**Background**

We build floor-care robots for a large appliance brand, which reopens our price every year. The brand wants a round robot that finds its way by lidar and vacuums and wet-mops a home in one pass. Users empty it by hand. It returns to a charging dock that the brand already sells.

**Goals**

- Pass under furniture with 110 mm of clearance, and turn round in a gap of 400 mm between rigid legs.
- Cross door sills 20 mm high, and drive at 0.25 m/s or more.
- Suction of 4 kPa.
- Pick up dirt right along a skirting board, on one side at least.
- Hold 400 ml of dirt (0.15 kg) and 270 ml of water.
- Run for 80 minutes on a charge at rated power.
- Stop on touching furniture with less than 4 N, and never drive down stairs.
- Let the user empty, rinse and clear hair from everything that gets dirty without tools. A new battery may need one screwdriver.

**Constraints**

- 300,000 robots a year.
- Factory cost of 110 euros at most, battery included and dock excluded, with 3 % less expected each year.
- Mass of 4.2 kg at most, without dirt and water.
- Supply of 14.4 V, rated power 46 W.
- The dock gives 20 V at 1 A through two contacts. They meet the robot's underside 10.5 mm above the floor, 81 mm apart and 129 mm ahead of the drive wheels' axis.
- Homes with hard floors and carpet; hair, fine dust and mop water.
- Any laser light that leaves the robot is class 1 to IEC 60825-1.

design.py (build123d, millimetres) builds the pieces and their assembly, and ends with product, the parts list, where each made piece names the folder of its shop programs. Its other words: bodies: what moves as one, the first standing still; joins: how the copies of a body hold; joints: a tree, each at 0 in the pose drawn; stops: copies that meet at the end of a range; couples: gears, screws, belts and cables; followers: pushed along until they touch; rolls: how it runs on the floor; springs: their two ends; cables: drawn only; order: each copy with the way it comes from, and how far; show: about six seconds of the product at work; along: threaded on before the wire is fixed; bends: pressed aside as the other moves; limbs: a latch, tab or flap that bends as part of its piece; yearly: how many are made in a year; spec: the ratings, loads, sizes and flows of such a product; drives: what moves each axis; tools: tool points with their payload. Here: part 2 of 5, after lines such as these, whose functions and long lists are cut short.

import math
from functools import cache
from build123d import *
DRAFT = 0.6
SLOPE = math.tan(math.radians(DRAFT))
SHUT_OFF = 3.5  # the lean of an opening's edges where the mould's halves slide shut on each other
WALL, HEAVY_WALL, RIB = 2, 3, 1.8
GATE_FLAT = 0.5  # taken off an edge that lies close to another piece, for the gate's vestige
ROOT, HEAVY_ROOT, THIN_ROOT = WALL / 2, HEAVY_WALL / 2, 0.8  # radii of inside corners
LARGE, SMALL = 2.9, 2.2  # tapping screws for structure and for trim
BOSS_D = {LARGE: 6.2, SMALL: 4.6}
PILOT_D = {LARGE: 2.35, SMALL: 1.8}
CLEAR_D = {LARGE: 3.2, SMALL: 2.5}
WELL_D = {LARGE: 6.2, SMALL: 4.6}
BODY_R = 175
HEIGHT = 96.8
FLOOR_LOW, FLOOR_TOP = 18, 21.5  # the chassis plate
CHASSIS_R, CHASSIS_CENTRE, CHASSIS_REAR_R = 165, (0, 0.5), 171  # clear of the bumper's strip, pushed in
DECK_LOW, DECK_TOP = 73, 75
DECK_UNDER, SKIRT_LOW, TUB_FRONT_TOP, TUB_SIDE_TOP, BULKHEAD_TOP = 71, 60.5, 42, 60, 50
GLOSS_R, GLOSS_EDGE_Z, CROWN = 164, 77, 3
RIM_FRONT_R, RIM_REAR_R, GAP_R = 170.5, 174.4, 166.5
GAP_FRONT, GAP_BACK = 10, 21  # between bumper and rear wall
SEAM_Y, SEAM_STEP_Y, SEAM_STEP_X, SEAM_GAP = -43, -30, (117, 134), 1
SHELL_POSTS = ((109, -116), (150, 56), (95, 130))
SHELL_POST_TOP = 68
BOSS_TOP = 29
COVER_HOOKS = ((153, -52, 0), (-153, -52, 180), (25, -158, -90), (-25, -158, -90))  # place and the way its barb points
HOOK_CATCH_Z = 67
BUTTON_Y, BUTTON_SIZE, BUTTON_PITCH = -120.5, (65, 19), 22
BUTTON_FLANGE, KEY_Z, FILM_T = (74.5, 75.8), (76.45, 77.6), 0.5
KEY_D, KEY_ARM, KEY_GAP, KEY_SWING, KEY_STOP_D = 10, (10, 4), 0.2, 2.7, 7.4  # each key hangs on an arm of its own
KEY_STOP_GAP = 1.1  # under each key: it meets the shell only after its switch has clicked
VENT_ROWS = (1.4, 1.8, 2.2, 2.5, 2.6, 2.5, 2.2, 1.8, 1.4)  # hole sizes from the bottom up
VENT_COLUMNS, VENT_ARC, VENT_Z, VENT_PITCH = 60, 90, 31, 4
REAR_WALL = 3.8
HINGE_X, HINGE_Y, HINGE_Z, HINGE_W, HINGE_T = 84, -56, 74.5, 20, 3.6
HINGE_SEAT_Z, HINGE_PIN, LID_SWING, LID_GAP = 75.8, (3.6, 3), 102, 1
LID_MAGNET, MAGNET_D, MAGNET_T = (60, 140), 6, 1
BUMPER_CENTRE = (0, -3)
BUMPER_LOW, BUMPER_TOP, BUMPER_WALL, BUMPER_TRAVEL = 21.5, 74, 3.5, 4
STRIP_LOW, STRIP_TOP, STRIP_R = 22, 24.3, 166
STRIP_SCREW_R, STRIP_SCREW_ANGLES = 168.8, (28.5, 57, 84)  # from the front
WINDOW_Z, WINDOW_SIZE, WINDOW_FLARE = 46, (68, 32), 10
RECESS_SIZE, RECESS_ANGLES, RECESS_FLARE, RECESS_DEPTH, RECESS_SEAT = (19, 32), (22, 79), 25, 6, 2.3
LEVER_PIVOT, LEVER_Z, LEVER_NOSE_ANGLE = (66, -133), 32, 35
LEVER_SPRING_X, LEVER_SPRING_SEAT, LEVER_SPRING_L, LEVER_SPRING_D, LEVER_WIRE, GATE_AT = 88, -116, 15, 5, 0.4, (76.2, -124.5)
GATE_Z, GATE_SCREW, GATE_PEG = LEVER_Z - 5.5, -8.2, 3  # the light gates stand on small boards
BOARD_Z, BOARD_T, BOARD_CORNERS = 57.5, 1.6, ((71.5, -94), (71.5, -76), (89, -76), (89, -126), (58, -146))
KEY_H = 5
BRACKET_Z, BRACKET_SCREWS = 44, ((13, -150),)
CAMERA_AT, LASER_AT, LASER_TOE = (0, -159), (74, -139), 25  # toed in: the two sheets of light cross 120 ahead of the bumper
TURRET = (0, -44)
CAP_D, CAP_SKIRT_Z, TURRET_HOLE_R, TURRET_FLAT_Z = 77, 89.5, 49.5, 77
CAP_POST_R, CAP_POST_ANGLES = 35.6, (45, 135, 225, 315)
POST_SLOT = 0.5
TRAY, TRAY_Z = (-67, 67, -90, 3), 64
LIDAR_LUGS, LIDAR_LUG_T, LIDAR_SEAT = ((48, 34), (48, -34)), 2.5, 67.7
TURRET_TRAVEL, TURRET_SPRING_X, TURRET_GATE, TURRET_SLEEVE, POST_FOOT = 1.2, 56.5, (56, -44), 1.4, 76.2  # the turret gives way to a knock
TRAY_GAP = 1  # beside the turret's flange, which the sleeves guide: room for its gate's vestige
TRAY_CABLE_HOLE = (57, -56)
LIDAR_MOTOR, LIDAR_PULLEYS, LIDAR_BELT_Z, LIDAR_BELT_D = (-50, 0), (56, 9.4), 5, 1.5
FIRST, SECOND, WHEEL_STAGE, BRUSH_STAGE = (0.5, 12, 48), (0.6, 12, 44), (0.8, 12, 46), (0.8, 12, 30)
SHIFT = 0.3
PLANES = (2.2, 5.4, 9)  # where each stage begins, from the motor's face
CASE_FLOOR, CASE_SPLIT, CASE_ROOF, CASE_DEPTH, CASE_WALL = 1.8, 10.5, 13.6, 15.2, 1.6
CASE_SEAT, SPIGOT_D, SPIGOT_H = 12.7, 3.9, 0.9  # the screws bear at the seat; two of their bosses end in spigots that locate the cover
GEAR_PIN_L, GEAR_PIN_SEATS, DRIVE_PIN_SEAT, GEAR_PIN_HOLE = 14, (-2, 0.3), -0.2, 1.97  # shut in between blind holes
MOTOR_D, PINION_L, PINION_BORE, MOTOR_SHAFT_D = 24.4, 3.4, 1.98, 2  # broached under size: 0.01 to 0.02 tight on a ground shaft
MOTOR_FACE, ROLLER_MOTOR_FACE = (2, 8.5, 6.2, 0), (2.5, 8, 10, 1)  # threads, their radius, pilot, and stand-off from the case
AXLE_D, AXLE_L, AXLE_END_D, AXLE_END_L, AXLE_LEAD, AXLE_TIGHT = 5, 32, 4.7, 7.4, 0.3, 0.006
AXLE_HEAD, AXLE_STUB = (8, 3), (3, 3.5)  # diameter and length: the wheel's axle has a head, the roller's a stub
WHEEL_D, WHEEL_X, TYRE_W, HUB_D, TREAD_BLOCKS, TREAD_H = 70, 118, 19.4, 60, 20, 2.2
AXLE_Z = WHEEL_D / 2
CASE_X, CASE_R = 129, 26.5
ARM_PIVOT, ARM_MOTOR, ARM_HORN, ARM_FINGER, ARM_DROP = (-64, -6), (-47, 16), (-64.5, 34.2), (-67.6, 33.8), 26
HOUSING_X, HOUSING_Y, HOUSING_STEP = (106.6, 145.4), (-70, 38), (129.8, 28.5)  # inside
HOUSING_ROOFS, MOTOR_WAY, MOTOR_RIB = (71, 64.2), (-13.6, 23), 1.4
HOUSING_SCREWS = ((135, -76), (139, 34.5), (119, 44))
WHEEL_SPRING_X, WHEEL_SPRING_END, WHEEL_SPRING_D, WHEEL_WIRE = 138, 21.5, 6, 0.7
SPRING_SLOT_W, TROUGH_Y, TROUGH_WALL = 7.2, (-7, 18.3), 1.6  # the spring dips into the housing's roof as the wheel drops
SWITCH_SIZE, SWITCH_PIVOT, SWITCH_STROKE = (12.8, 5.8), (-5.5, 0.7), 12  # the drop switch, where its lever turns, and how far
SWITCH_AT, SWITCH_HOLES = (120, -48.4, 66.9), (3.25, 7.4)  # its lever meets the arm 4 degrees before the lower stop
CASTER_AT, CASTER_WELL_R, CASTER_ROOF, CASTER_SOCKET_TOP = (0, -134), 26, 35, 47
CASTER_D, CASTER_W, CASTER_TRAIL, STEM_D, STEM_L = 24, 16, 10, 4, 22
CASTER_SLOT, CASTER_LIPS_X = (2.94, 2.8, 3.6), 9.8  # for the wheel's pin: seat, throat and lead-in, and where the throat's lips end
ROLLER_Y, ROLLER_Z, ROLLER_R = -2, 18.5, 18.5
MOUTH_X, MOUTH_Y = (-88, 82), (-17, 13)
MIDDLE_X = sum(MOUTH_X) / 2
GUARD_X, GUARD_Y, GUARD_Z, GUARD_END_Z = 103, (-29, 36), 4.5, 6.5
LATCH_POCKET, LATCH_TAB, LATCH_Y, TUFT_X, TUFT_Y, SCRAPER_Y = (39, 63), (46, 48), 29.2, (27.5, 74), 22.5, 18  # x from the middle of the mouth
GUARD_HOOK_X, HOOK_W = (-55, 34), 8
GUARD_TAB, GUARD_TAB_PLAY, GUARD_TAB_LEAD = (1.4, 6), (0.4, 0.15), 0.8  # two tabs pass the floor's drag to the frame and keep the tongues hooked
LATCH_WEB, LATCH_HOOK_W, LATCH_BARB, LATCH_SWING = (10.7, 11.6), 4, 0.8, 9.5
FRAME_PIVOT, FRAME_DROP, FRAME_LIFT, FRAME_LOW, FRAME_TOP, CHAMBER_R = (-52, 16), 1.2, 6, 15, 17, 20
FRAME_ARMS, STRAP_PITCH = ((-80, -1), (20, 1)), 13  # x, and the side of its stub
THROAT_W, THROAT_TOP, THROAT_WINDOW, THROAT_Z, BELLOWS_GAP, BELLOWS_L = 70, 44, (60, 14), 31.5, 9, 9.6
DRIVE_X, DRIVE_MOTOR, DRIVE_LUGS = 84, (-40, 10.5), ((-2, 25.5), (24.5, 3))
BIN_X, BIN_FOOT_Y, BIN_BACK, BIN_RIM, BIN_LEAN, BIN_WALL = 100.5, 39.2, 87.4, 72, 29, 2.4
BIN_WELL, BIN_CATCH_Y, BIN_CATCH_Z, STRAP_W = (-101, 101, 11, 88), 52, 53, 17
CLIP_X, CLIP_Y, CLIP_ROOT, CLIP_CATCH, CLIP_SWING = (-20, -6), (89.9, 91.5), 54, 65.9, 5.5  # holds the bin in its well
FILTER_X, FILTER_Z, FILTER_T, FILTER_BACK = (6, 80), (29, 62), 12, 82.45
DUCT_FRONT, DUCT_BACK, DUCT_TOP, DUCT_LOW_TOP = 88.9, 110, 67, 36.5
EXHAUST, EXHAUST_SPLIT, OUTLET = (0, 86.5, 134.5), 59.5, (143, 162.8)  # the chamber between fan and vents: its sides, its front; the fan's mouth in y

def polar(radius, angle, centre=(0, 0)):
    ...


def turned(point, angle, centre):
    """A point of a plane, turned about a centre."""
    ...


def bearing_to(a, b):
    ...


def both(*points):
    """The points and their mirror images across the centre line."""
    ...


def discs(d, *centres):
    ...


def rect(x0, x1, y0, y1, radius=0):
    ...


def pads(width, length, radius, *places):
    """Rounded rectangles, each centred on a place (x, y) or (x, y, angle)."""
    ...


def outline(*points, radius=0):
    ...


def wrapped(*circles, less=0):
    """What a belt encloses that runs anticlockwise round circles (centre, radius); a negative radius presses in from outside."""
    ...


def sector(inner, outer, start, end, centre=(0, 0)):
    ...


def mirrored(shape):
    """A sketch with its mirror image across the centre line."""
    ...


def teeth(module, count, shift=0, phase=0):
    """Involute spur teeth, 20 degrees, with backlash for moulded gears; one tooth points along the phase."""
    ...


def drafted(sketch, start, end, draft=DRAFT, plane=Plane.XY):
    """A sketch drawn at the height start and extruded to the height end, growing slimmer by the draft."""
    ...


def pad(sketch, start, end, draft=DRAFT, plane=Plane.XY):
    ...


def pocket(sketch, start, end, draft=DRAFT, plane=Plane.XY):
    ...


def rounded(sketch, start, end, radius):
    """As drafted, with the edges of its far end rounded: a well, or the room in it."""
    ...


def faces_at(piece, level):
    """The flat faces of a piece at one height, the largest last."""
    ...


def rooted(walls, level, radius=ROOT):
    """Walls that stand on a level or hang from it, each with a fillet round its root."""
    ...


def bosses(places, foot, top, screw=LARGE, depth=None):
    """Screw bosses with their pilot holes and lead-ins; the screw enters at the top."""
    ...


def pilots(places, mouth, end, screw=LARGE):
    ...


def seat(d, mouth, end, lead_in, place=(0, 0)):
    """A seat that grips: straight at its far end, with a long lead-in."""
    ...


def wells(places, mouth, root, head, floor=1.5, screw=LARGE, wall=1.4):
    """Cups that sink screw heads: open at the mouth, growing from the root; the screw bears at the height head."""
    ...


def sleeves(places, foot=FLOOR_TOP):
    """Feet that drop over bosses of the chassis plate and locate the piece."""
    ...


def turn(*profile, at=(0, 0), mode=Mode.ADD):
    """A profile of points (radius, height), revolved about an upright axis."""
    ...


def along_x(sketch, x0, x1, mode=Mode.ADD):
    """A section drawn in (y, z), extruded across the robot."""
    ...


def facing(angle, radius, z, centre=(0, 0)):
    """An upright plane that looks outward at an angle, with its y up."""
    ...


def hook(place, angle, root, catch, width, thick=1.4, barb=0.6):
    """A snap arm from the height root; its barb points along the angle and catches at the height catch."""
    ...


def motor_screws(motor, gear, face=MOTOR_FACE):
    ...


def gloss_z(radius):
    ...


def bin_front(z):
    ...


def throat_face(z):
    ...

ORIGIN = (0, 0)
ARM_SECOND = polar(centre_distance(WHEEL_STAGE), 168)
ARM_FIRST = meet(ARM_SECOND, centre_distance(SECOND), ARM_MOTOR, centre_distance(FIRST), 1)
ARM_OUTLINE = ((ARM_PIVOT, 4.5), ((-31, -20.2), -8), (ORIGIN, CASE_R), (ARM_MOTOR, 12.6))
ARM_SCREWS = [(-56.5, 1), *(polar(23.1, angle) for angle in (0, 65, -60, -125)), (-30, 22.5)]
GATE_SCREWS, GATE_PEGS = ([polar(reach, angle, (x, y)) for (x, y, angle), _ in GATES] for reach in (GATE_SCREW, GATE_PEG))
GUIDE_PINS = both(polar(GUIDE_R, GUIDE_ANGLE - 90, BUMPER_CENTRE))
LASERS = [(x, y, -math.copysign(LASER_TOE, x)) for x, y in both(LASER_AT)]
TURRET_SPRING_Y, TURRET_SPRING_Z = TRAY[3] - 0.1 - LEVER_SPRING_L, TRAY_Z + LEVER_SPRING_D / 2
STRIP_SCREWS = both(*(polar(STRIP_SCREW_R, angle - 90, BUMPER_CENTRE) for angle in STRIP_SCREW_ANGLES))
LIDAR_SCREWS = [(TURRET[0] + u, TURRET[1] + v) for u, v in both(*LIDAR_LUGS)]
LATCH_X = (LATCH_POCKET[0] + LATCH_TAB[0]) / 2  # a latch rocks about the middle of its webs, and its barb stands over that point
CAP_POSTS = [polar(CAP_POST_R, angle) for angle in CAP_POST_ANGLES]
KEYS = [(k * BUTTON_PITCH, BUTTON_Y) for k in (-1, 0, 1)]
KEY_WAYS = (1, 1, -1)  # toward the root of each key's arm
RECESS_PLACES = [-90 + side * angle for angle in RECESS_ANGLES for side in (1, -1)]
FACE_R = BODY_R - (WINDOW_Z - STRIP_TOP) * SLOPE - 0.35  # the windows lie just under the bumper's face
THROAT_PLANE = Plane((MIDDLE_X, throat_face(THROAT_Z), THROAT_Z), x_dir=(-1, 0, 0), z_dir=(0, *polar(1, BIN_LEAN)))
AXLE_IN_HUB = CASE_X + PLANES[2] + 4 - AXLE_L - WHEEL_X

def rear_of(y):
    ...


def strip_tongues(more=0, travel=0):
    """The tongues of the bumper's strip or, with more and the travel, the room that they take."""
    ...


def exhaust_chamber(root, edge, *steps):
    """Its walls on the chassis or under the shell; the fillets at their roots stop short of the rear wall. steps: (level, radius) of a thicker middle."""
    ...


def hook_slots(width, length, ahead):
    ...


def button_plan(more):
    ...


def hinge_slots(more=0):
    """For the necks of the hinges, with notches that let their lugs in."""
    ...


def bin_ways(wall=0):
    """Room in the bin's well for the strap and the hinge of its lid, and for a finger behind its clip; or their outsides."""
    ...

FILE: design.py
def make_top_shell():
    x0, x1, y0, y1 = TRAY
    bx0, bx1, by0, by1 = BIN_WELL
    band = GLOSS_R + LID_GAP + 0.4
    with BuildPart() as shell:
        turn((0, DECK_LOW), (RIM_REAR_R, DECK_LOW), (RIM_REAR_R - 0.2, DECK_LOW + 1), (RIM_FRONT_R - 0.2, GLOSS_EDGE_Z - 1.7), (band + 0.8, GLOSS_EDGE_Z - 0.3),
             (band, GLOSS_EDGE_Z - 0.3), (band - 0.4, DECK_TOP), (0, DECK_TOP))
        pocket(discs(400) - discs(2 * RIM_FRONT_R) - rear_of(GAP_BACK) + (rect(-190, 190, GAP_FRONT, GAP_BACK) - discs(2 * GAP_R)), GLOSS_EDGE_Z, DECK_LOW)
        pocket(sector(GLOSS_R - 5, BODY_R + 2, 76, 104), GLOSS_EDGE_Z, DECK_LOW + 1.3, 0)  # finger room under the lid
        pad(discs(2 * (CHASSIS_R - 9)), DECK_LOW, DECK_UNDER, 0)
        add(Rot(0, 0, 180) * rooted(drafted(sector(CHASSIS_R - 0.6, CHASSIS_R + 2, 5, 175), DECK_LOW, SKIRT_LOW), DECK_LOW, THIN_ROOT)[0])  # skirt behind the bumper
        lip = lambda more: drafted(sector(CHASSIS_R + 3.3, BODY_R - REAR_WALL + 0.2 + more, 9, 171), DECK_LOW, DECK_LOW - 8)  # locates the rear wall
        add(rooted(lip(1), DECK_LOW, THIN_ROOT)[0] & drafted(discs(2 * (BODY_R - REAR_WALL + 0.2)), DECK_LOW, DECK_LOW - 8)[0])
        # the outsides of the bin's well and of the lidar's tray, and room for the wheel housings and for the lugs of the hinges
        add(rooted(drafted(rect(bx0 - 3.2, bx1 + 3.2, by0 - 3.2, by1 + 3.2, 4.7), DECK_UNDER, FLOOR_TOP + 0.5), DECK_UNDER))
        add(rooted(rounded(rect(x0 - 3.3, x1 + 3.3, y0 - HEAVY_WALL, y1 + 3, 10), DECK_UNDER, TRAY_Z - HEAVY_WALL, HEAVY_WALL), DECK_UNDER))
        housings = mirrored(rect(HOUSING_X[0] - WALL, HOUSING_X[1] + 20, HOUSING_Y[0] - 3, HOUSING_Y[1] + 3))
        pocket(housings & discs(2 * (CHASSIS_R - 8)), DECK_UNDER - WALL, DECK_LOW, 0)
        lugs = HINGE_W / 2 + HINGE_PIN[1] + 0.2
        pocket(mirrored(rect(HINGE_X - lugs, HINGE_X, HINGE_Y - 15, HINGE_Y + 15)), DECK_UNDER - WALL, DECK_UNDER, 0)
        # bin well, open to the roller and to the duct
        add(bin_ways(WALL))
        pocket(rect(*BIN_WELL, 0.6), DECK_LOW, FLOOR_TOP, -DRAFT)
        along_x(outline((0, FLOOR_TOP), (BIN_FOOT_Y + 1, FLOOR_TOP), (bin_front(TRAY_Z), TRAY_Z - HEAVY_WALL), (0, TRAY_Z - HEAVY_WALL)), bx0 - 5, bx1 + 5, Mode.SUBTRACT)
        pocket(rect(FILTER_X[0] - 7, FILTER_X[1] + 7, by1 - 3, by1 + 5), FLOOR_TOP, DUCT_TOP + 1)
        pocket(rect(CLIP_X[0] - 1.5, FILTER_X[0], by1 - 3, by1 + 5), FLOOR_TOP, CLIP_CATCH + 0.1)
        add(exhaust_chamber(DECK_LOW, EXHAUST_SPLIT + 0.1, (DECK_UNDER, CHASSIS_R - 9)))
        # tray for the lidar
        add(rounded(rect(*TRAY, 8), DECK_TOP, TRAY_Z, HEAVY_ROOT), mode=Mode.SUBTRACT)
        pad(discs(BOSS_D[LARGE], *LIDAR_SCREWS), TRAY_Z - HEAVY_WALL, TRAY_Z - 7)
        pilots(LIDAR_SCREWS, TRAY_Z, TRAY_Z - 7)
        pocket(Pos(*TURRET) * wrapped((LIDAR_MOTOR, MOTOR_D / 2 + 1.5), (ORIGIN, 23)), TRAY_Z - HEAVY_WALL, TRAY_Z, 0)
        # troughs for the turret's springs, and the seat of its light gate
        pocket(pads(LEVER_SPRING_D + 0.8, 3, 0, *both((TURRET_SPRING_X, y1 - 1.55))), DECK_UNDER, TRAY_Z)
        for start, side in ((TURRET_SPRING_Y + 2, 1), (y1 - 7, -1)):
            pad(pads(1.4, y1 + 1 - start, 0, *both((TURRET_SPRING_X + side * (LEVER_SPRING_D / 2 + 0.9), (start + y1 + 1) / 2))), TRAY_Z, TRAY_Z + 4.5)
        pad(discs(BOSS_D[SMALL], GATE_SCREWS[2]), TRAY_Z - HEAVY_WALL, TRAY_Z - 6.5)
        pilots(GATE_SCREWS[2:], TRAY_Z, TRAY_Z - 6.5, SMALL)
        pad(discs(1.5, GATE_PEGS[2]), TRAY_Z, TRAY_Z + 1.2, 0)
        pocket(discs(7, TRAY_CABLE_HOLE), TRAY_Z - HEAVY_WALL, TRAY_Z, 0)
        # hinge bearings, catches for the front cover, and openings
        groove, reach = HINGE_PIN[0] / 2 + 0.1, HINGE_W / 2 + HINGE_PIN[1] + 0.3
        for x in (HINGE_X, -HINGE_X):
            along_x(discs(2 * groove, (HINGE_Y, HINGE_Z + 0.1)) + rect(HINGE_Y - groove, HINGE_Y + groove, HINGE_Z + 0.1, DECK_TOP + 1), x - reach, x + reach, Mode.SUBTRACT)
        pad(hook_slots(8, 1.6, 0.95), DECK_LOW, HOOK_CATCH_Z)
        pocket(hinge_slots(), DECK_TOP, DECK_UNDER)
        pocket(discs(MAGNET_D + 0.1, *both(LID_MAGNET)), DECK_TOP, DECK_TOP - MAGNET_T, 0)
        pocket(button_plan(2.15), DECK_TOP, BUTTON_FLANGE[0], 0)
        pad(discs(KEY_STOP_D, *KEYS), BUTTON_FLANGE[0], KEY_Z[0] - KEY_STOP_GAP, 0)  # stops spare the switches a hard push
        pocket(discs(4.7, *KEYS), KEY_Z[0], DECK_UNDER)
        pocket(rect(*BIN_WELL, 0.6) + hook_slots(8.6, 3.2, -1.45), DECK_LOW, DECK_TOP, 0)
        add(bin_ways(), mode=Mode.SUBTRACT)
        pocket(rect(CLIP_X[0] - 0.8, CLIP_X[1] + 0.8, BIN_BACK - 1, CLIP_Y[1] + 0.2), CLIP_CATCH + 0.1, DECK_TOP, 0)  # the bin's clip catches under this edge
        wells(both(*SHELL_POSTS), DECK_TOP, DECK_LOW, SHELL_POST_TOP + 1.5)
    return shell.part


def crown(less=0):
    """The crowned body under the gloss face, lowered by less."""
    with BuildPart() as dome:
        with BuildSketch(Plane.YZ):
            with BuildLine():
                ThreePointArc(*((radius, gloss_z(radius) - less) for radius in (0, 90, 180)))
                Polyline((180, gloss_z(180) - less), (180, 60), (0, 60), (0, gloss_z(0) - less))
            make_face()
        revolve(axis=Axis.Z)
    return dome.part


def gloss_plan(side):
    """The gloss disc ahead of the seam (-1) or behind it (1)."""
    y, step_y = SEAM_Y + side * SEAM_GAP / 2, SEAM_STEP_Y + side * SEAM_GAP / 2
    inner, outer = (x - side * SEAM_GAP / 6 for x in SEAM_STEP_X)
    half = outline((-190, step_y), (-outer, step_y), (-inner, y), (inner, y), (outer, step_y), (190, step_y), (190, side * 190), (-190, side * 190), radius=8)
    return (discs(2 * GLOSS_R) & half) - discs(2 * TURRET_HOLE_R, TURRET)


def gloss_hollow(wall):
    """The room under a gloss panel; its rim lies flat on the deck."""
    radius = round(GLOSS_R * math.sqrt((gloss_z(0) - DECK_TOP - wall - 0.4) / CROWN))
    return crown(wall) & drafted(discs(2 * radius), 70, gloss_z(0))[0]


def gloss_panel(side, wall):
    with BuildPart() as panel:
        pad(gloss_plan(side), DECK_TOP, gloss_z(0) + 1)
        add(crown(), mode=Mode.INTERSECT)
        add(gloss_hollow(wall), mode=Mode.SUBTRACT)
    return panel.part


def under_gloss(sketch, low):
    """Ribs from the underside of a gloss panel down to a height."""
    add([rib & crown(WALL / 2) for rib in drafted(sketch, gloss_z(0), low)])


def make_front_cover():
    with BuildPart() as cover:
        add(gloss_panel(-1, WALL))
        under_gloss(button_plan(2), BUTTON_FLANGE[1])
        pocket(button_plan(0.2), DECK_TOP, HEIGHT, 0)
        under_gloss(pads(2, 5, 0, *both(*[(HINGE_X + side * (HINGE_W / 2 + 1.7), HINGE_Y) for side in (1, -1)])), HINGE_Z + HINGE_PIN[0] / 2 + 0.15)  # these keep the hinge pins down
        under_gloss(pads(1.3, 24, 0, *both((92, -82), (50, -112))), DECK_TOP)
        for x, y, angle in COVER_HOOKS:
            hook((x, y), angle, DECK_TOP + 0.8, HOOK_CATCH_Z, 7)
    return cover.part


def make_lid():
    with BuildPart() as lid:
        add(gloss_panel(1, HEAVY_WALL))
        under_gloss(pads(HINGE_W + 2.6, 16.6, 1, *both((HINGE_X, SEAM_Y + 9.4))), DECK_TOP + 0.1)
        pocket(pads(HINGE_W + 0.1, 15.4, 0, *both((HINGE_X, SEAM_Y + 8.3))), DECK_TOP, HINGE_SEAT_Z, 0)  # locates the hinge for welding
        under_gloss(mirrored(rect(110, 111.3, -20, 50)) + rect(-80, 80, 98, 99.3), DECK_TOP)
        pocket(discs(MAGNET_D + 0.1, *both(LID_MAGNET)), DECK_TOP, DECK_TOP + MAGNET_T, 0)
    return lid.part


def make_lid_hinge():
    """A swan neck. With the lid open, the lugs at its sides lie against the underside of the deck."""
    reach, half, seat_z = SEAM_Y - HINGE_Y + 1.2, HINGE_T / 2, HINGE_SEAT_Z - HINGE_Z
    stop = DECK_UNDER - HINGE_Z - half
    knee, lug_end, heel = (turned((u, stop), -LID_SWING, ORIGIN) for u in (7, 12, 15))
    neck = sector(reach, reach + HINGE_T, bearing_to(ORIGIN, heel), 0) + wrapped((ORIGIN, half + 0.2), (knee, half + 0.3)) + wrapped((knee, half + 0.2), (heel, half + 0.2))
    with BuildPart() as hinge:
        for way in (1, -1):
            pad(neck + rect(reach + 0.2, reach + 14, seat_z - HINGE_T, seat_z), 0, way * HINGE_W / 2)
            pad(discs(HINGE_PIN[0]) + wrapped((knee, half), (lug_end, half)), way * HINGE_W / 2, way * (HINGE_W / 2 + HINGE_PIN[1]), 0)
    return hinge.part


def key_windows():
    """The slits round the three keys and their arms."""
    windows = Sketch()
    for (x, _), way in zip(KEYS, KEY_WAYS):
        root = x + way * KEY_ARM[0]
        windows += rect(x - way * (KEY_D / 2 + 1.2), root, -KEY_D / 2 - 1.2, KEY_D / 2 + 1.2, 3) - discs(KEY_D, (x, 0)) - rect(x, root + way, -KEY_ARM[1] / 2, KEY_ARM[1] / 2)
    return windows


def make_button_strip():
    """Clamped between shell and front cover. Its three keys bend each by itself, under a film."""
    length, width = BUTTON_SIZE
    with BuildPart() as strip:
        pad(pads(length, width, width / 2 - 0.05, ORIGIN), BUTTON_FLANGE[0], KEY_Z[1])
        pad(pads(length + 4, width + 4, width / 2 + 1.9, ORIGIN) & pads(length + 4 - 2 * GATE_FLAT, 2 * width, 0, ORIGIN), *BUTTON_FLANGE, 0)
        bars = pads(BUTTON_PITCH - 2 * KEY_ARM[0], width, 0, *both((BUTTON_PITCH / 2, 0)))  # the arms grow from these, and they stand on the shell
        pocket(pads(length - 2.6, width - 2.6, width / 2 - 1.4, ORIGIN) - bars, BUTTON_FLANGE[0], KEY_Z[0], 0)
        pocket(key_windows(), *KEY_Z, 0)
        pad(discs(3, *[(x, 0) for x, _ in KEYS]), KEY_Z[0], BOARD_Z + BOARD_T + KEY_H + KEY_GAP)  # plungers, which also guide the light
    return strip.part


def make_button_film():
    """Soft vinyl; it keeps the dust out of the slits round the keys."""
    length, width = BUTTON_SIZE
    with BuildPart() as film:
        pad(pads(length, width, width / 2 - 0.05, ORIGIN), 0, FILM_T, 0)
    return film.part

def make_turret_base():
    """Slides in the tray, on the sleeves of the lidar's screws: two springs hold it forward, and a knock on the cap moves its flag into a light gate."""
    x0, x1, y0, y1 = TRAY
    rim, flat, lugs, ahead = TURRET_HOLE_R - TURRET_TRAVEL - 0.3, TURRET_FLAT_Z, both(*LIDAR_LUGS), TURRET_SPRING_Y - TURRET[1]
    slots = lambda d: pads(d, d + TURRET_TRAVEL, d / 2 - 0.05, *[(x, y - TURRET_TRAVEL / 2) for x, y in lugs])
    with BuildPart() as base:
        pad(rect(x0 + TRAY_GAP, x1 - TRAY_GAP, y0 + 0.05 - TURRET[1], y1 - 0.05 - TURRET_TRAVEL - TURRET[1], 8.2) - discs(2 * rim - 5) - rect(-17, 17, -60, 60), DECK_LOW, DECK_TOP, 0)
        foot, vault = (rim, DECK_TOP + 0.5), (rim - 2.6, 77.6)
        with BuildSketch(Plane.YZ) as ring:
            add(outline((rim + 0.9, DECK_TOP), (rim + 0.9, foot[1]), foot, (rim - 0.1, 79), (rim - 0.8, 79.7), (rim - 2.6, 79.7), (rim - 6.5, flat), (32.5, flat), (32.5, flat - 1.6),
                        (rim - 6, flat - 1.6), vault, (rim - 2.5, DECK_TOP)))
            fillet([ring.vertices().sort_by_distance(corner)[0] for corner in (foot, vault)], THIN_ROOT)
        revolve(axis=Axis.Z)
        pad(discs(6 + POST_SLOT, *CAP_POSTS), flat - 1.6, POST_FOOT - 1.6, 0)
        radial = lambda d: pads(d + POST_SLOT, d, d / 2 - 0.05, *[(*post, angle) for post, angle in zip(CAP_POSTS, CAP_POST_ANGLES)])
        pocket(radial(BOSS_D[SMALL] + 0.2), flat, POST_FOOT, 0)  # radial sockets centre the cap however it shrinks, and take the knock off the screws
        pocket(radial(CLEAR_D[SMALL] + 0.1), POST_FOOT - 1.6, POST_FOOT, 0)
        add(rooted(drafted(slots(WELL_D[LARGE] + 3), DECK_LOW, TRAY_Z + LIDAR_LUG_T), DECK_LOW, THIN_ROOT))
        pocket(slots(WELL_D[LARGE] + 0.2), DECK_TOP, LIDAR_SEAT)
        pocket(slots(4.3), TRAY_Z + LIDAR_LUG_T, LIDAR_SEAT, 0)
        pad(pads(4.4, 2.2, 0, *both((TURRET_SPRING_X, ahead - 1.05))), DECK_LOW, TRAY_Z + 0.5)  # the springs press on these
        pad(pads(1.4, 11, 0, *both((TURRET_SPRING_X, ahead + 5))), DECK_LOW, TRAY_Z + LEVER_SPRING_D + 0.4)  # and these keep them down
        pad(pads(1.4, 6, 0, (TURRET_GATE[0], TURRET_GATE[1] - TURRET[1] - 3.6)), DECK_LOW, TRAY_Z + 2.6)  # flag
    return base.part


def make_turret_cap():
    with BuildPart() as cap:
        pad(discs(CAP_D), CAP_SKIRT_Z, HEIGHT)
        fillet(cap.edges().group_by(Axis.Z)[-1], 0.8)
        add(rounded(discs(CAP_D - 2 * WALL), CAP_SKIRT_Z, HEIGHT - WALL, ROOT), mode=Mode.SUBTRACT)
        bosses(CAP_POSTS, HEIGHT - WALL, POST_FOOT, SMALL, 14)
    return cap.part


def vent_column(column):
    """Where a column of holes meets the outside, and how fully its holes are grown; they fade out at the ends."""
    return *polar(BODY_R, 90 + VENT_ARC * (column / (VENT_COLUMNS - 1) - 0.5)), min(column, 5) / 5


def vents():
    """The pins that make the holes in the left half of the rear wall; they all draw backward."""
    pins = []
    for x, y, grown in map(vent_column, range(VENT_COLUMNS // 2)):
        for row, d in enumerate(VENT_ROWS):
            d = VENT_ROWS[0] + (d - VENT_ROWS[0]) * grown
            pins.append(Solid.make_cylinder(d / 2, 12, Plane((x, y - 10, VENT_Z + row * VENT_PITCH), x_dir=(0, 0, 1), z_dir=(0, 1, 0))))
    return pins


def vent_lands():
    """Steps inside the left half of the rear wall, on which the pins shut off square."""
    inner = BODY_R - REAR_WALL
    risers = [x + (VENT_ROWS[0] + (max(VENT_ROWS) - VENT_ROWS[0]) * grown) / 2 + 0.1 for x, _, grown in map(vent_column, range(VENT_COLUMNS // 2 - 5))]
    depth = lambda x: math.sqrt(inner**2 - x**2) - 0.1
    steps = [corner for outer, next_in in zip(risers, risers[1:]) for corner in ((outer, depth(outer)), (next_in, depth(outer)))]
    plan = outline(*steps, (risers[-1], BODY_R), (risers[0], BODY_R)) & discs(2 * inner + 3)
    return drafted(plan, FLOOR_TOP, VENT_Z + (len(VENT_ROWS) - 1) * VENT_PITCH + 1.8)[0]


def make_rear_wall(vented=True):
    inner = BODY_R - REAR_WALL
    with BuildPart() as wall:
        pad((discs(2 * BODY_R) - discs(2 * inner) & rear_of(GAP_BACK)) + (rect(-190, 190, GAP_BACK, GAP_BACK + 2.2) & discs(2 * BODY_R)) - discs(2 * CHASSIS_R + 1), FLOOR_TOP, DECK_LOW)
        pad(discs(2 * BODY_R) - discs(2 * inner) & rear_of(GAP_BACK), FLOOR_TOP, FLOOR_LOW, 15)
        posts = both(*SHELL_POSTS[1:])
        lugs = [wrapped((post, 7), (polar(inner, bearing_to(ORIGIN, post)), 8)) & discs(2 * inner + 2) for post in posts]
        pad(Sketch() + lugs - discs(9.9, *posts), FLOOR_TOP, FLOOR_TOP + WALL, 0)
        split(bisect_by=Plane.YZ)
        add(vent_lands())
        if vented:
            add(vents(), mode=Mode.SUBTRACT)  # all holes run backward
        mirror(about=Plane.YZ)
    return wall.part


# ---------------------------------------------------------------- bumper
def window_seat(size, flare, depth, less=0, above=0):
    """The flared plug that a window fills, sunk from z = 0."""
    grow = 2 * (above * math.tan(math.radians(flare)) - less)
    return drafted(pads(size[0] + grow, size[1] + grow, 7 + grow / 2, ORIGIN), above, -depth, flare)[0]


def recess_opening(angle):
    """A flared seat that runs on straight, the way its slide is drawn, so that it has no feather edge inside."""
    flared = window_seat(RECESS_SIZE, RECESS_FLARE, RECESS_SEAT, above=2)
    plane = facing(angle, FACE_R, WINDOW_Z, BUMPER_CENTRE)
    return plane * flared + Solid.extrude(plane * flared.faces().sort_by(Axis.Z)[0], polar(-4, 90 * round(angle / 90)))


def make_bumper():
    inner = BODY_R - BUMPER_WALL
    ring = discs(2 * BODY_R, BUMPER_CENTRE) - discs(2 * inner, BUMPER_CENTRE) - rear_of(GAP_FRONT)
    with BuildPart() as bumper:
        pad(ring, STRIP_TOP, BUMPER_TOP)
        fillet(bumper.edges().filter_by(GeomType.CIRCLE).group_by(Axis.Z)[-1].sort_by(SortBy.RADIUS)[-1], 1)
        chamfer(bumper.edges().filter_by(GeomType.CIRCLE).group_by(Axis.Z)[-1].sort_by(SortBy.RADIUS)[0], 0.4)
        pad(ring, STRIP_TOP, BUMPER_LOW, 12)
        pad((rect(-190, 190, GAP_FRONT - 2.4, GAP_FRONT - 0.2) & discs(2 * inner + 3, BUMPER_CENTRE)) - discs(2 * GAP_R), STRIP_TOP, DECK_LOW - 0.5)  # returns at the ends
        ties = [(*polar(STRIP_SCREW_R + 1.6, bearing_to(BUMPER_CENTRE, p), BUMPER_CENTRE), bearing_to(BUMPER_CENTRE, p)) for p in STRIP_SCREWS]
        pad(discs(BOSS_D[SMALL], *STRIP_SCREWS) + pads(4, 3, 0, *ties), STRIP_TOP, STRIP_TOP + 8)
        pilots(STRIP_SCREWS, STRIP_TOP, STRIP_TOP + 8, SMALL)
        add(facing(-90, FACE_R, WINDOW_Z, BUMPER_CENTRE) * window_seat(WINDOW_SIZE, WINDOW_FLARE, 9, above=2), mode=Mode.SUBTRACT)
        add([recess_opening(angle) for angle in RECESS_PLACES], mode=Mode.SUBTRACT)
    return bumper.part


def make_bumper_strip():
    outer = BODY_R - BUMPER_WALL - 0.15
    arc = (discs(2 * outer, BUMPER_CENTRE) - discs(2 * STRIP_R, BUMPER_CENTRE)) & rect(-BODY_R, BODY_R, BUMPER_CENTRE[1] - outer + GATE_FLAT, GAP_FRONT - 0.2)
    with BuildPart() as strip:
        pad(arc + strip_tongues(), STRIP_LOW, STRIP_TOP, 0)
        pad(discs(4, *GUIDE_PINS), STRIP_TOP, GATE_Z + 0.5, 0)
        pocket(discs(CLEAR_D[SMALL], *STRIP_SCREWS), STRIP_LOW, STRIP_TOP, 0)
        pocket(discs(WELL_D[SMALL] - 0.2, *STRIP_SCREWS), STRIP_LOW, STRIP_LOW + 1.1, 0)
    return strip.part


def bumper_face(sunk):
    """The round of the bumper's face, seen from a window and sunk by so much."""
    return Solid.make_cylinder(FACE_R - sunk, 80, Plane((0, -40, -FACE_R), x_dir=(0, 0, -1), z_dir=(0, 1, 0)))


def make_front_window():
    with BuildPart() as window:
        add(window_seat(WINDOW_SIZE, WINDOW_FLARE, 10, above=1) & bumper_face(0))
        add(bumper_face(4.4), mode=Mode.SUBTRACT)
        add(window_seat(WINDOW_SIZE, WINDOW_FLARE, 9, less=2, above=1) - bumper_face(2.8), mode=Mode.SUBTRACT)
    return window.part


def make_recess_window():
    with BuildPart() as window:
        add(window_seat(RECESS_SIZE, RECESS_FLARE, RECESS_DEPTH))
        add(window_seat(RECESS_SIZE, RECESS_FLARE, RECESS_DEPTH - 1.3, less=1.4), mode=Mode.SUBTRACT)
        fillet(window.faces().filter_by(Plane.XY).sort_by(Axis.Z)[1].edges(), 2.5)
    return window.part


def make_bumper_lever():
    """Alike above and below, so that it serves on both sides."""
    reach = BODY_R - BUMPER_WALL + (LEVER_Z - STRIP_TOP) * SLOPE - 2.05
    nose = polar(reach, LEVER_NOSE_ANGLE - 90, (BUMPER_CENTRE[0] - LEVER_PIVOT[0], BUMPER_CENTRE[1] - LEVER_PIVOT[1]))
    peg, flag = LEVER_SPRING_X - LEVER_PIVOT[0], GATE_AT[0] + 0.8 - LEVER_PIVOT[0]
    back = LEVER_SPRING_SEAT - LEVER_SPRING_L - LEVER_PIVOT[1]
    plan = discs(8.6) + rect(0, peg + 4, back - 3.4, back) + wrapped(((peg + 4, back - 1.8), 1.7), (nose, 2)) + rect(flag - 0.6, flag + 0.6, 0, back + 5.8)
    with BuildPart() as lever:
        for way in (1, -1):
            pad(plan - discs(5.1), 0, way * 3)
        add(Solid.make_cone(1.9, 1.5, 3.5, Plane((peg, back - 0.5, 0), z_dir=(0, 1, 0))))  # peg for the spring
    return lever.part


def make_sensor_bracket():
    left = [(14, -165), (40, -158), (62, -147), (76, -146), (83, -135.5), (72, -130), (50, -131), (30, -145)]
    plan = outline(*left, *[(-x, y) for x, y in left[::-1]], radius=2)
    with BuildPart() as bracket:
        pad(plan + pads(11.4, 11, 1, *LASERS) - discs(CLEAR_D[LARGE], *both(*BRACKET_SCREWS)), 0, 2.5, 0)
        pad(pads(11.4, 11, 1, *LASERS) + pads(19.4, 6, 0.5, CAMERA_AT), 2.5, 7)
        pocket(pads(8.2, 13, 0, *LASERS) + pads(16.2, 8, 0, CAMERA_AT), 7, 2.5)
        pad(mirrored(outline((19, -159.6), (66, -141.6), (65.4, -140), (18.4, -158))), 2.5, 7)  # ribs keep the lasers true to the camera
    return bracket.part


# ---------------------------------------------------------------- gears
def make_motor_pinion():
    with BuildPart() as pinion:
        pad(teeth(FIRST[0], FIRST[1], SHIFT) - discs(PINION_BORE), 0, PINION_L, 0)  # pressed on the motor's shaft, whose tail stands on an anvil
        pocket(discs(PINION_BORE + 0.3), PINION_L, PINION_L - 0.15, 45)
    return pinion.part


def cluster(stage, width, pinion, length):
    """A wheel and what it drives on one hub, running greased on a 2 mm pin."""
    root = stage[0] * (stage[2] / 2 - 1.25 - SHIFT)
    with BuildPart() as gear:
        pad(teeth(stage[0], stage[2], -SHIFT), 0, width, 0)
        pocket(discs(2 * root - 3.2) - discs(7), 0, 1, 5)
        pad(pinion, width, length, 0)
        pocket(discs(2.15), 0, length, 0)
    return gear.part


def make_first_gear():
    return cluster(FIRST, 2.8, teeth(SECOND[0], SECOND[1], SHIFT), 6.5)


def make_second_gear():
    return cluster(SECOND, 3.2, teeth(WHEEL_STAGE[0], WHEEL_STAGE[1], SHIFT), 7.8)


def axle_seat(mouth, end, tight):
    """Clears the journal, and grips the knurled end."""
    step = end - math.copysign(AXLE_END_L - 0.2, end - mouth)
    pocket(discs(AXLE_D + 0.3), mouth, step)
    seat(AXLE_END_D - tight, step, end, 1.5)


def make_wheel_gear():
    with BuildPart() as gear:
        pad(teeth(WHEEL_STAGE[0], WHEEL_STAGE[2], -SHIFT), 0, 4, 0)
        pocket(discs(30) - discs(9.5), 4, 2.2, 5)
        pad(discs(9.5), 0, -6.4)
        pad(discs(6.8), -6.4, -7, 0)  # bears on the inner ring alone
        axle_seat(-7, 4, 0.06)
    return gear.part


def axle_end(stock):
    """A knurled end, thinner than the journal so that it passes through the bearings; the journal is k5."""
    end = AXLE_END_D / 2
    return [(end - AXLE_LEAD, 0), (end, AXLE_LEAD), (end, AXLE_END_L), ((AXLE_D + AXLE_TIGHT + stock) / 2, AXLE_END_L + AXLE_LEAD)]


def axle_profile(stock=0):
    stub, tip = (AXLE_STUB[0] + AXLE_TIGHT + stock) / 2, AXLE_L + AXLE_STUB[1]
    return [(0, 0), *axle_end(stock), *[(radius, AXLE_L - z) for radius, z in axle_end(stock)[::-1]], (stub, AXLE_L), (stub, tip - AXLE_LEAD), (stub - AXLE_LEAD, tip), (0, tip)]


def wheel_axle_profile(stock=0):
    (d, length), end = AXLE_HEAD, [(radius, AXLE_L - z) for radius, z in axle_end(stock)[::-1]]
    return [(0, 0), (d / 2 - AXLE_LEAD, 0), (d / 2, AXLE_LEAD), (d / 2, length), (end[0][0], length), *end, (0, AXLE_L)]


def make_axle():
    """The roller's shaft: plug and pulley sit on its knurls, and the stub runs in the cover."""
    with BuildPart() as axle:
        turn(*axle_profile())
    return axle.part


def make_wheel_axle():
    """The hub is moulded round its knurled head."""
    with BuildPart() as axle:
        turn(*wheel_axle_profile())
    return axle.part


def pin_seat(place, mouth, end):
    """A boss through the floor of a case, in which a gear's pin stands square."""
    pad(discs(4.5, place), CASE_FLOOR, mouth, 0 if mouth < PLANES[0] else DRAFT)
    pad(discs(4.5, place), 0, end - 0.8, 0)
    seat(GEAR_PIN_HOLE, mouth, end, 0.5, place)


def pin_socket(place, mouth, end):
    """Its mate in the cover, with a lead-in for the pin's tip."""
    pad(discs(4.5, place), CASE_ROOF, mouth, 0 if mouth > CASE_SPLIT else DRAFT)
    pocket(discs(2.04, place), mouth, end + GEAR_PIN_L + 0.1, 0)
    pocket(discs(2.7, place), mouth, mouth + 0.35, 45)


def gear_tray(shape, screws, motor, gear, flanged=False, face=MOTOR_FACE, pin=GEAR_PIN_SEATS[0]):
    """The motor's half of a gear case, with the seat for the motor and bosses for the cover."""
    thread, _, pilot, stand_off = face
    pad(wrapped(*shape), *((0, CASE_SPLIT) if flanged else (CASE_SPLIT, 0)))
    if stand_off:
        pad(discs(22, motor), 0, -stand_off, 0)
    add(rounded(wrapped(*shape, less=CASE_WALL), CASE_SPLIT, CASE_FLOOR, THIN_ROOT), mode=Mode.SUBTRACT)
    bosses(screws[2:], CASE_FLOOR, CASE_SPLIT, SMALL, 6)
    pad(discs(BOSS_D[SMALL] + 0.2, *screws[:2]), CASE_FLOOR, CASE_SPLIT)
    pad(discs(SPIGOT_D, *screws[:2]), CASE_SPLIT, CASE_SPLIT + SPIGOT_H, 10)
    pilots(screws[:2], CASE_SPLIT + SPIGOT_H, CASE_SPLIT - 6, SMALL)
    pocket(discs(pilot + 0.1, motor) + discs(thread + 0.2, *motor_screws(motor, gear, face)), -stand_off, CASE_FLOOR, 0)
    pin_seat(gear, PLANES[0] - 0.1, pin)


def gear_lid(shape, screws, flanged=False):
    pad(wrapped(*shape), *((CASE_DEPTH, CASE_SPLIT) if flanged else (CASE_SPLIT, CASE_DEPTH)))
    add(rounded(wrapped(*shape, less=CASE_WALL), CASE_SPLIT, CASE_ROOF, THIN_ROOT), mode=Mode.SUBTRACT)
    wells(screws, CASE_DEPTH, CASE_ROOF, CASE_SEAT, CASE_SEAT - CASE_SPLIT, SMALL, 1)
    pocket(discs(SPIGOT_D + 0.04, *screws[:2]), CASE_SPLIT, CASE_SPLIT + SPIGOT_H + 0.1, 10)


def cluster_sockets(first, second):
    """They leave the two cluster gears 0.2 of end play."""
    pin_socket(first, PLANES[0] + 6.6, GEAR_PIN_SEATS[0])
    pin_socket(second, PLANES[1] + 7.9, GEAR_PIN_SEATS[1])


# ---------------------------------------------------------------- wheel modules
def bearing_seat(face, way):
    """For a 685 bearing, 5 x 11 x 5, that enters at a face; with a lead-in."""
    seat(10.97, face, face + way * 5, 2.2)


@cache
def make_left_gear_case():
    horn = wrapped(((ARM_PIVOT[0] + 4, ARM_MOTOR[1] - 6), 4.5), (ARM_HORN, 3)) - wrapped(*ARM_OUTLINE, less=0.8) - discs(2.2, ARM_HORN)
    with BuildPart() as case:
        gear_tray(ARM_OUTLINE, ARM_SCREWS, ARM_MOTOR, ARM_FIRST)
        pin_seat(ARM_SECOND, PLANES[1] - 0.1, GEAR_PIN_SEATS[1])
        pad(horn, CASE_SPLIT, CASE_SPLIT - 3, 0)  # the spring hooks in here
        pad(wrapped((ARM_FINGER, 1.2), (polar(4, -80, ARM_FINGER), 1.2)), CASE_SPLIT, -3)  # presses the drop switch
        pad(discs(15), 0, -10)
        pad(discs(14), CASE_FLOOR, 2, 0)
        for face in (-5, -3):
            pocket(discs(9.7), face, -4, 3)
        bearing_seat(-10, 1)
        bearing_seat(2, -1)
        barrel_end = HOUSING_X[0] + 0.4 - CASE_X
        pad(discs(7.4, ARM_PIVOT), CASE_FLOOR, CASE_SPLIT)
        pad(discs(7.4, ARM_PIVOT), 0, barrel_end)
        pocket(discs(3.6, ARM_PIVOT), barrel_end, 0)
        pocket(discs(3.35, ARM_PIVOT), CASE_SPLIT, 0)
    return case.part


@cache
def make_left_gear_cover():
    with BuildPart() as cover:
        gear_lid(ARM_OUTLINE, ARM_SCREWS)
        chamfer(cover.faces().sort_by(Axis.Z)[-1].outer_wire().edges(), 0.4)
        cluster_sockets(ARM_FIRST, ARM_SECOND)
        pad(discs(7.4, ARM_PIVOT), CASE_ROOF, CASE_SPLIT)
        pad(discs(6, ARM_PIVOT), CASE_DEPTH, CASE_DEPTH + 0.8, 0)
        pocket(discs(3.35, ARM_PIVOT), CASE_SPLIT, CASE_DEPTH + 0.8)
    return cover.part


def other_hand(piece, about):
    with BuildPart() as twin:
        mirror(piece, about)
    return twin.part


def make_right_gear_case():
    return other_hand(make_left_gear_case(), Plane.XZ)


def make_right_gear_cover():
    return other_hand(make_left_gear_cover(), Plane.XZ)


def housing_body(wall):
    """The wheel housing's room (wall 0), or its outside: tall over the tyre, lower over the gear case."""
    (x0, x1), (y0, y1), (step_x, step_y) = HOUSING_X, HOUSING_Y, HOUSING_STEP
    tall = rounded(rect(x0 - wall, step_x + wall, y0 - wall, y1 + wall, 1.6 + wall), FLOOR_TOP, HOUSING_ROOFS[0] + 0.9 * wall, ROOT + wall / 2)[0]
    low = rounded(rect(x0 - wall, x1 + wall, y0 - wall, step_y + wall, 1.6 + wall), FLOOR_TOP, HOUSING_ROOFS[1] + 0.9 * wall, ROOT + wall / 2)[0]
    return tall + low


def motor_way(rim=0):
    """The opening that the motor swings in or, with a rim, the ribs beside it, whose crests lean."""
    x0, (y0, y1), top = HOUSING_X[0], (ARM_MOTOR[0] + y for y in MOTOR_WAY), HOUSING_ROOFS[0] - 2
    way = drafted(rect(x0 - 8, x0 + (-0.5 if rim else 2), y0 - rim, y1 + rim), FLOOR_TOP, top)[0]
    return way & drafted(rect(x0 - WALL, x0 + 9, *HOUSING_Y), top, FLOOR_TOP, -SHUT_OFF)[0] if rim else way


def finger_way():
    """The opening that the arm's finger swings in."""
    return drafted(rect(HOUSING_STEP[0] - 1, HOUSING_STEP[0] + WALL + 0.4, HOUSING_Y[0] + 0.6, SWITCH_AT[1] + 2), HOUSING_ROOFS[1] + 0.9 * WALL, HOUSING_ROOFS[0] - 0.4, SHUT_OFF)[0]


def trough_plan():
    """The floor under the rear end of the spring's slot; it carries the upper stop."""
    half = SPRING_SLOT_W / 2 + TROUGH_WALL
    return rect(WHEEL_SPRING_X - half, WHEEL_SPRING_X + half, TROUGH_Y[0], TROUGH_Y[1] + TROUGH_WALL)


@cache
def make_left_wheel_housing():
    x0, x1 = HOUSING_X
    low_roof, step, spring_z = HOUSING_ROOFS[1], HOUSING_ROOFS[1] + 0.9 * WALL, AXLE_Z + ARM_HORN[1]
    with BuildPart() as housing:
        add(housing_body(WALL))
        pad(discs(9.8, *HOUSING_SCREWS), FLOOR_TOP, BOSS_TOP + WALL)
        add(motor_way(MOTOR_RIB))
        add([housing_body(0), motor_way()], mode=Mode.SUBTRACT)
        sleeves(HOUSING_SCREWS)
        pad(trough_plan(), low_roof, low_roof - TROUGH_WALL)
        pocket(rect(WHEEL_SPRING_X - SPRING_SLOT_W / 2, WHEEL_SPRING_X + SPRING_SLOT_W / 2, HOUSING_Y[0] + 0.6, TROUGH_Y[1]), low_roof, low_roof + WALL, 0)
        pocket(rect(HOUSING_STEP[0] - 1, WHEEL_SPRING_X, HOUSING_Y[0] + 0.6, SWITCH_AT[1] + 2), low_roof - 2, step, 0)
        add(finger_way(), mode=Mode.SUBTRACT)
        fillet(faces_at(housing, step)[-1].edges().filter_by(Axis.Y).sort_by(Axis.X)[0], ROOT)
        pegs, switch_top = [(SWITCH_AT[0] + u, SWITCH_AT[1] + v) for u, v in both(SWITCH_HOLES)], SWITCH_AT[2] + SWITCH_SIZE[1] / 2
        pad(discs(3.8, *pegs), HOUSING_ROOFS[0], switch_top, 0)
        pad(discs(2.1, *pegs), switch_top, switch_top - 2.6, 0)  # the drop switch is pressed on these
        pad(discs(2.1, *pegs), switch_top - 2.6, switch_top - 3.6, 15)
        pad(rect(WHEEL_SPRING_X + 4, WHEEL_SPRING_X + 5.4, -60, 12), low_roof + 1, spring_z + 3)  # keeps the cables off the spring
        pad(rect(WHEEL_SPRING_X - 2, WHEEL_SPRING_X + 5, -1.2, 1.2), low_roof, AXLE_Z + CASE_R)  # upper stop
        pad(rect(WHEEL_SPRING_X - 1.3, WHEEL_SPRING_X + 1.3, WHEEL_SPRING_END - 3, WHEEL_SPRING_END + 6), low_roof + 1, spring_z + 3)
        along_x(discs(2.2, (WHEEL_SPRING_END, spring_z)), WHEEL_SPRING_X - 3, WHEEL_SPRING_X + 3, Mode.SUBTRACT)
        along_x(discs(2.96, (ARM_PIVOT[0], AXLE_Z + ARM_PIVOT[1])), x0 - 6, x1 + 4, Mode.SUBTRACT)
    return housing.part


def make_right_wheel_housing():
    return other_hand(make_left_wheel_housing(), Plane.YZ)


def hub_body():
    return drafted(discs(HUB_D), TYRE_W / 2, -TYRE_W / 2)[0]


def make_wheel_hub():
    shoulder, web = CASE_X - 10 - WHEEL_X, WALL - TYRE_W / 2
    with BuildPart() as hub:
        add(hub_body())
        add(rounded(discs(HUB_D - 2 * WALL), TYRE_W / 2, web, ROOT), mode=Mode.SUBTRACT)
        add(rooted(drafted(discs(AXLE_HEAD[0] + 3.6), web, shoulder - 1), web))
        pad(discs(6.8), shoulder - 1, shoulder, 0)
        spoke = rooted(drafted(rect(4.5, HUB_D / 2 - 1.5, -0.7, 0.7), web, shoulder - 2), web, THIN_ROOT)[0]
        add([Rot(0, 0, 60 * k) * spoke for k in range(6)])
        add(Pos(0, 0, AXLE_IN_HUB) * make_wheel_axle(), mode=Mode.SUBTRACT)
    return hub.part


def make_tyre():
    pitch, base = 360 / TREAD_BLOCKS, WHEEL_D / 2 - TREAD_H
    with BuildPart() as tyre:
        for way in (1, -1):
            middles = [pitch * (k + (way < 0) / 2) for k in range(TREAD_BLOCKS)]
            blocks = [sector(base - 1, WHEEL_D / 2, middle - 0.28 * pitch, middle + 0.28 * pitch) for middle in middles]
            pad(discs(2 * base) + blocks, 0, way * TYRE_W / 2, 1)
        add(hub_body(), mode=Mode.SUBTRACT)
    return tyre.part


def make_felt_ring():
    with BuildPart() as ring:
        pad(discs(14) - discs(7), 0, 1, 0)
    return ring.part


def coil(outer, wire, length):
    with BuildPart() as spring:
        pad(discs(outer) - discs(outer - 2 * wire), 0, length, 0)
    return spring.part


WHEEL_SPRING_L = round(WHEEL_SPRING_END - ARM_HORN[0] - 7.7, 1)


def make_wheel_spring():
    return coil(WHEEL_SPRING_D, WHEEL_WIRE, WHEEL_SPRING_L)


def make_lever_spring():
    return coil(LEVER_SPRING_D, LEVER_WIRE, LEVER_SPRING_L)


# ---------------------------------------------------------------- caster
def bowl(less):
    """Deepest at the wheel, so that its front slides over a sill."""
    rings = ((23.8 - less, 0, 20 + 0.3 * less), (19.5 - 0.8 * less, 3.4, 12.4 + 0.75 * less), (12.5 - 0.5 * less, 8, 6 + less))
    with BuildPart() as shape:
        loft([Plane.XY.offset(z) * discs(2 * radius, (0, y)) for radius, y, z in rings])
        pad(discs(2 * rings[0][0]), rings[0][2], 30, -2)
    return shape.part


def wheel_arch(more):
    radius, axle = CASTER_D / 2 + 1 + more, (CASTER_TRAIL, CASTER_D / 2)
    arch = drafted(wrapped(((CASTER_TRAIL, -8), radius + 0.4), (axle, radius)), -15, 15, 0, Plane.YZ)[0]
    return arch & drafted(rect(-CASTER_W / 2 - 0.8 - more, CASTER_W / 2 + 0.8 + more, -30, 40), 0, 30)[0]


def pin_slot(axle, sizes, reach, lips):
    """A seat for a pin along x, open toward the floor: the pin clicks in between short lips beside its wheel."""
    radius, throat, mouth = (size / 2 for size in sizes)
    flank = ((throat, 0), (throat, -radius / 2), (mouth, -axle[1]))
    along_x(Pos(*axle) * (discs(2 * radius) + outline(*flank, *[(-y, z) for y, z in flank[::-1]])), -reach, reach, Mode.SUBTRACT)
    for side in (1, -1):
        along_x(Pos(*axle) * rect(-radius, radius, -axle[1], 0), side * lips, side * reach, Mode.SUBTRACT)


def make_caster_fork():
    axle_z = CASTER_D / 2
    with BuildPart() as fork:
        add(bowl(0))
        cheeks = drafted(rect(-14, 14, CASTER_TRAIL - 3.4, CASTER_TRAIL + 3.4), 0, axle_z + 3.3)[0]
        add(bowl(1.8) - wheel_arch(1.8) - cheeks, mode=Mode.SUBTRACT)
        pad(discs(7.8) & rear_of(-3.5), 17, CASTER_ROOF)
        add(wheel_arch(0), mode=Mode.SUBTRACT)
        pocket(rect(-CASTER_W / 2 - 0.9, CASTER_W / 2 + 0.9, CASTER_TRAIL, 30), 0, axle_z + 5.5)  # the wheel stands out behind
        pin_slot((CASTER_TRAIL, axle_z), CASTER_SLOT, 12.2, CASTER_LIPS_X)
        seat(STEM_D - 0.06, CASTER_ROOF, CASTER_SOCKET_TOP - STEM_L - 0.2, 2.4)
    return fork.part


def make_caster_wheel():
    with BuildPart() as wheel:
        with BuildSketch(Plane.XZ):
            with BuildLine():
                tread = ThreePointArc((CASTER_D / 2 - 2.6, -CASTER_W / 2), (CASTER_D / 2, 0), (CASTER_D / 2 - 2.6, CASTER_W / 2))
                Polyline(tread @ 1, (1.72, CASTER_W / 2), (1.62, 0), (1.72, -CASTER_W / 2), tread @ 0)
            make_face()
        revolve(axis=Axis.Z)
        for way in (1, -1):
            pocket(discs(CASTER_D - 8) - discs(7), way * CASTER_W / 2, way * 1.2)
    return wheel.part


STEM_PROFILE = ((0, -STEM_L), (STEM_D / 2 - 0.3, -STEM_L), (STEM_D / 2, 0.5 - STEM_L), (STEM_D / 2, 0), (3.3, 0), (3.3, 1.2), (3, 1.5), (0, 1.5))


def make_caster_stem():
    with BuildPart() as stem:
        turn(*STEM_PROFILE)
    return stem.part


# ---------------------------------------------------------------- roller module
def chamber(wall):
    """The room for the roller and its throat (wall 0), or their outside."""
    radius, low = CHAMBER_R + wall, FRAME_LOW if wall else FRAME_LOW - 1
    above = rect(-60, 60, low, 60)
    arch = wrapped(((ROLLER_Y, 0), radius + 0.4), ((ROLLER_Y, ROLLER_Z), radius)) & above
    less = WALL - wall
    face = lambda z: throat_face(z) - less / math.cos(math.radians(BIN_LEAN))
    wedge = outline((ROLLER_Y, low), (face(low), low), (face(THROAT_TOP - less), THROAT_TOP - less), (ROLLER_Y - 8, ROLLER_Z + radius - 2))
    drum = drafted(arch, MOUTH_X[0] - 5, MOUTH_X[1] + wall, 0, Plane.YZ)[0] & drafted(rect(MOUTH_X[0] - wall, MOUTH_X[1] + 5 * wall, -60, 60), low, 60)[0]
    half = THROAT_W / 2 - less
    throat = drafted(wedge, -60, 60, 0, Plane.YZ)[0] & drafted(rect(MIDDLE_X - half, MIDDLE_X + half, -60, 60), low, 60)[0]
    if not wall:
        drum = drum.fillet(ROOT, [edge for end in drum.faces().sort_by(Axis.X)[::len(drum.faces()) - 1] for edge in end.edges() if edge.center().Z > low + 0.1])
        throat = throat.fillet(ROOT, [edge for edge in throat.edges() if edge.center().Z > low + 0.1 and edge.center().Y > ROLLER_Y])
    return drum + throat


def throat_window():
    """Along the draw of its slide."""
    return drafted(pads(*THROAT_WINDOW, 3, (THROAT_Z, MIDDLE_X, 90)), THROAT_PLANE.origin.Y + 8, THROAT_PLANE.origin.Y - 8, 1, Plane.ZX)[0]


def end_seats():
    """For the end cap and the drive."""
    return [drafted(wrapped(((ROLLER_Y, 0), radius + 0.3), ((ROLLER_Y, ROLLER_Z), radius)), x - 1.5 - 6 * (x < 0), x + 1.5, 0, Plane.YZ)[0] for x, radius in ((MOUTH_X[0] - 1, 6.1), (MOUTH_X[1] + 1, 8.7))]


def guard_tabs(beside=0, ahead=0):
    """They stand on the outer walls of the latch pockets."""
    (thick, length), wall = GUARD_TAB, LATCH_POCKET[1] + 0.1
    return Pos(MIDDLE_X, LATCH_Y) * mirrored(pads(thick + 2 * beside, length + 2 * ahead, 0, (wall + thick / 2, 0)))

def make_roller_frame():
    pivot_y, pivot_z = FRAME_PIVOT
    lugs = [(ROLLER_Y + u, ROLLER_Z + v) for u, v in DRIVE_LUGS]
    with BuildPart() as frame:
        tabs = pads(14, 8, 1, *[(x, GUARD_Y[0] + 1.2) for x in GUARD_HOOK_X])
        pad(rect(-GUARD_X, DRIVE_X, *GUARD_Y) + tabs, FRAME_LOW, FRAME_TOP, 0)
        chamber_wall = chamber(WALL)
        add(chamber_wall)
        fillet([edge for edge in faces_at(frame, FRAME_TOP).edges() if chamber_wall.is_inside(edge.center())], ROOT)
        for y, z in lugs:  # the drive screws into these
            lug = drafted(wrapped(((y, 0), 3.5), ((y, z), 3)), DRIVE_X - 12, DRIVE_X, 0, Plane.YZ)[0]
            add(lug & drafted(rect(DRIVE_X - 9.3, DRIVE_X + 5, -60, 60), FRAME_TOP - 1, 60)[0])
        for x, side in FRAME_ARMS:
            along_x(discs(3.8, FRAME_PIVOT), x - 4 * side, x + 11 * side)
            pad(rect(x - 4, x + 4, pivot_y, GUARD_Y[0] - 0.5), FRAME_TOP, FRAME_LOW - 1, 0)
            pad(rect(x - 4, x + 4, GUARD_Y[0] - 1, GUARD_Y[0]), FRAME_TOP, FRAME_LOW, 0)
            rib = outline((pivot_y + 11, FRAME_TOP), (ROLLER_Y - 15, FRAME_TOP), (ROLLER_Y - 15, 30))
            add(drafted(rib, x - 2, x + 2, 0, Plane.YZ)[0] & drafted(rect(x - 1, x + 1, -60, 0), FRAME_TOP, 40)[0])
        add(chamber(0), mode=Mode.SUBTRACT)
        add(throat_window(), mode=Mode.SUBTRACT)
        add(end_seats(), mode=Mode.SUBTRACT)
        add(drafted(discs(PILOT_D[LARGE], *lugs), DRIVE_X, DRIVE_X - 8, DRAFT, Plane.YZ), mode=Mode.SUBTRACT)
        latches = Pos(MIDDLE_X, LATCH_Y) * mirrored(rect(LATCH_X - 0.15, LATCH_X + 3.2, -LATCH_HOOK_W / 2 - 0.4, LATCH_HOOK_W / 2 + 0.4))
        pocket(latches + guard_tabs(*GUARD_TAB_PLAY) + pads(8.8, 3.2, 0, *[(x, GUARD_Y[0] + 1.5) for x in GUARD_HOOK_X]), FRAME_LOW, FRAME_TOP, 0)
    return frame.part


def strap_groove():
    return wrapped(((0, 2), 2.1), ((0, FRAME_PIVOT[1] - FLOOR_LOW), 2))


def make_pivot_strap():
    with BuildPart() as strap:
        pad(pads(6.4, STRAP_PITCH + 6.4, 3, ORIGIN), 0, -6)
        along_x(rect(-12, 12, -3.4, 0) + discs(7, (0, -2)), -4, 4, Mode.INTERSECT)
        along_x(strap_groove(), -4, 4, Mode.SUBTRACT)
        pocket(discs(CLEAR_D[LARGE], (0, STRAP_PITCH / 2), (0, -STRAP_PITCH / 2)), 0, -3.4)
    return strap.part


def guard_body(less):
    """Its outside (less 0) or, less its wall, its room: ramps in front and behind, and a sole that lies lower between the ends."""
    (y0, y1), top = GUARD_Y, FRAME_LOW + less
    sole = lambda z: ((MOUTH_Y[0] - 1 + 0.3 * less - (z - GUARD_Z) * 1.8, z + less), (25.5 - 0.2 * less + (z - GUARD_Z) * 2.3, z + less))
    front, rear = sole(GUARD_END_Z)
    ramps = outline((y0 + less, top), (y0 + 0.2 + less, 10.5 + 0.6 * less), front, rear, (y1 - 0.2 - less, 9 + 0.7 * less), (y1 - less, top))
    ends = drafted(ramps, -110, 110, 0, Plane.YZ)[0] & drafted(rect(less - GUARD_X, GUARD_X - less, -50, 50), top, 0)[0]
    if less:
        ends = ends.fillet(THIN_ROOT, [edge for edge in ends.edges() if edge.center().Z < FRAME_LOW and (edge.length < GUARD_X or edge.center().Z > front[1] + 0.1)])
    middle = drafted(outline(front, *sole(GUARD_Z), rear), -110, 110, 0, Plane.YZ)[0] & drafted(rect(MOUTH_X[0] - 2.5 + less, MOUTH_X[1] + 2.5 - less, -50, 50), top, 0)[0]
    return ends + middle
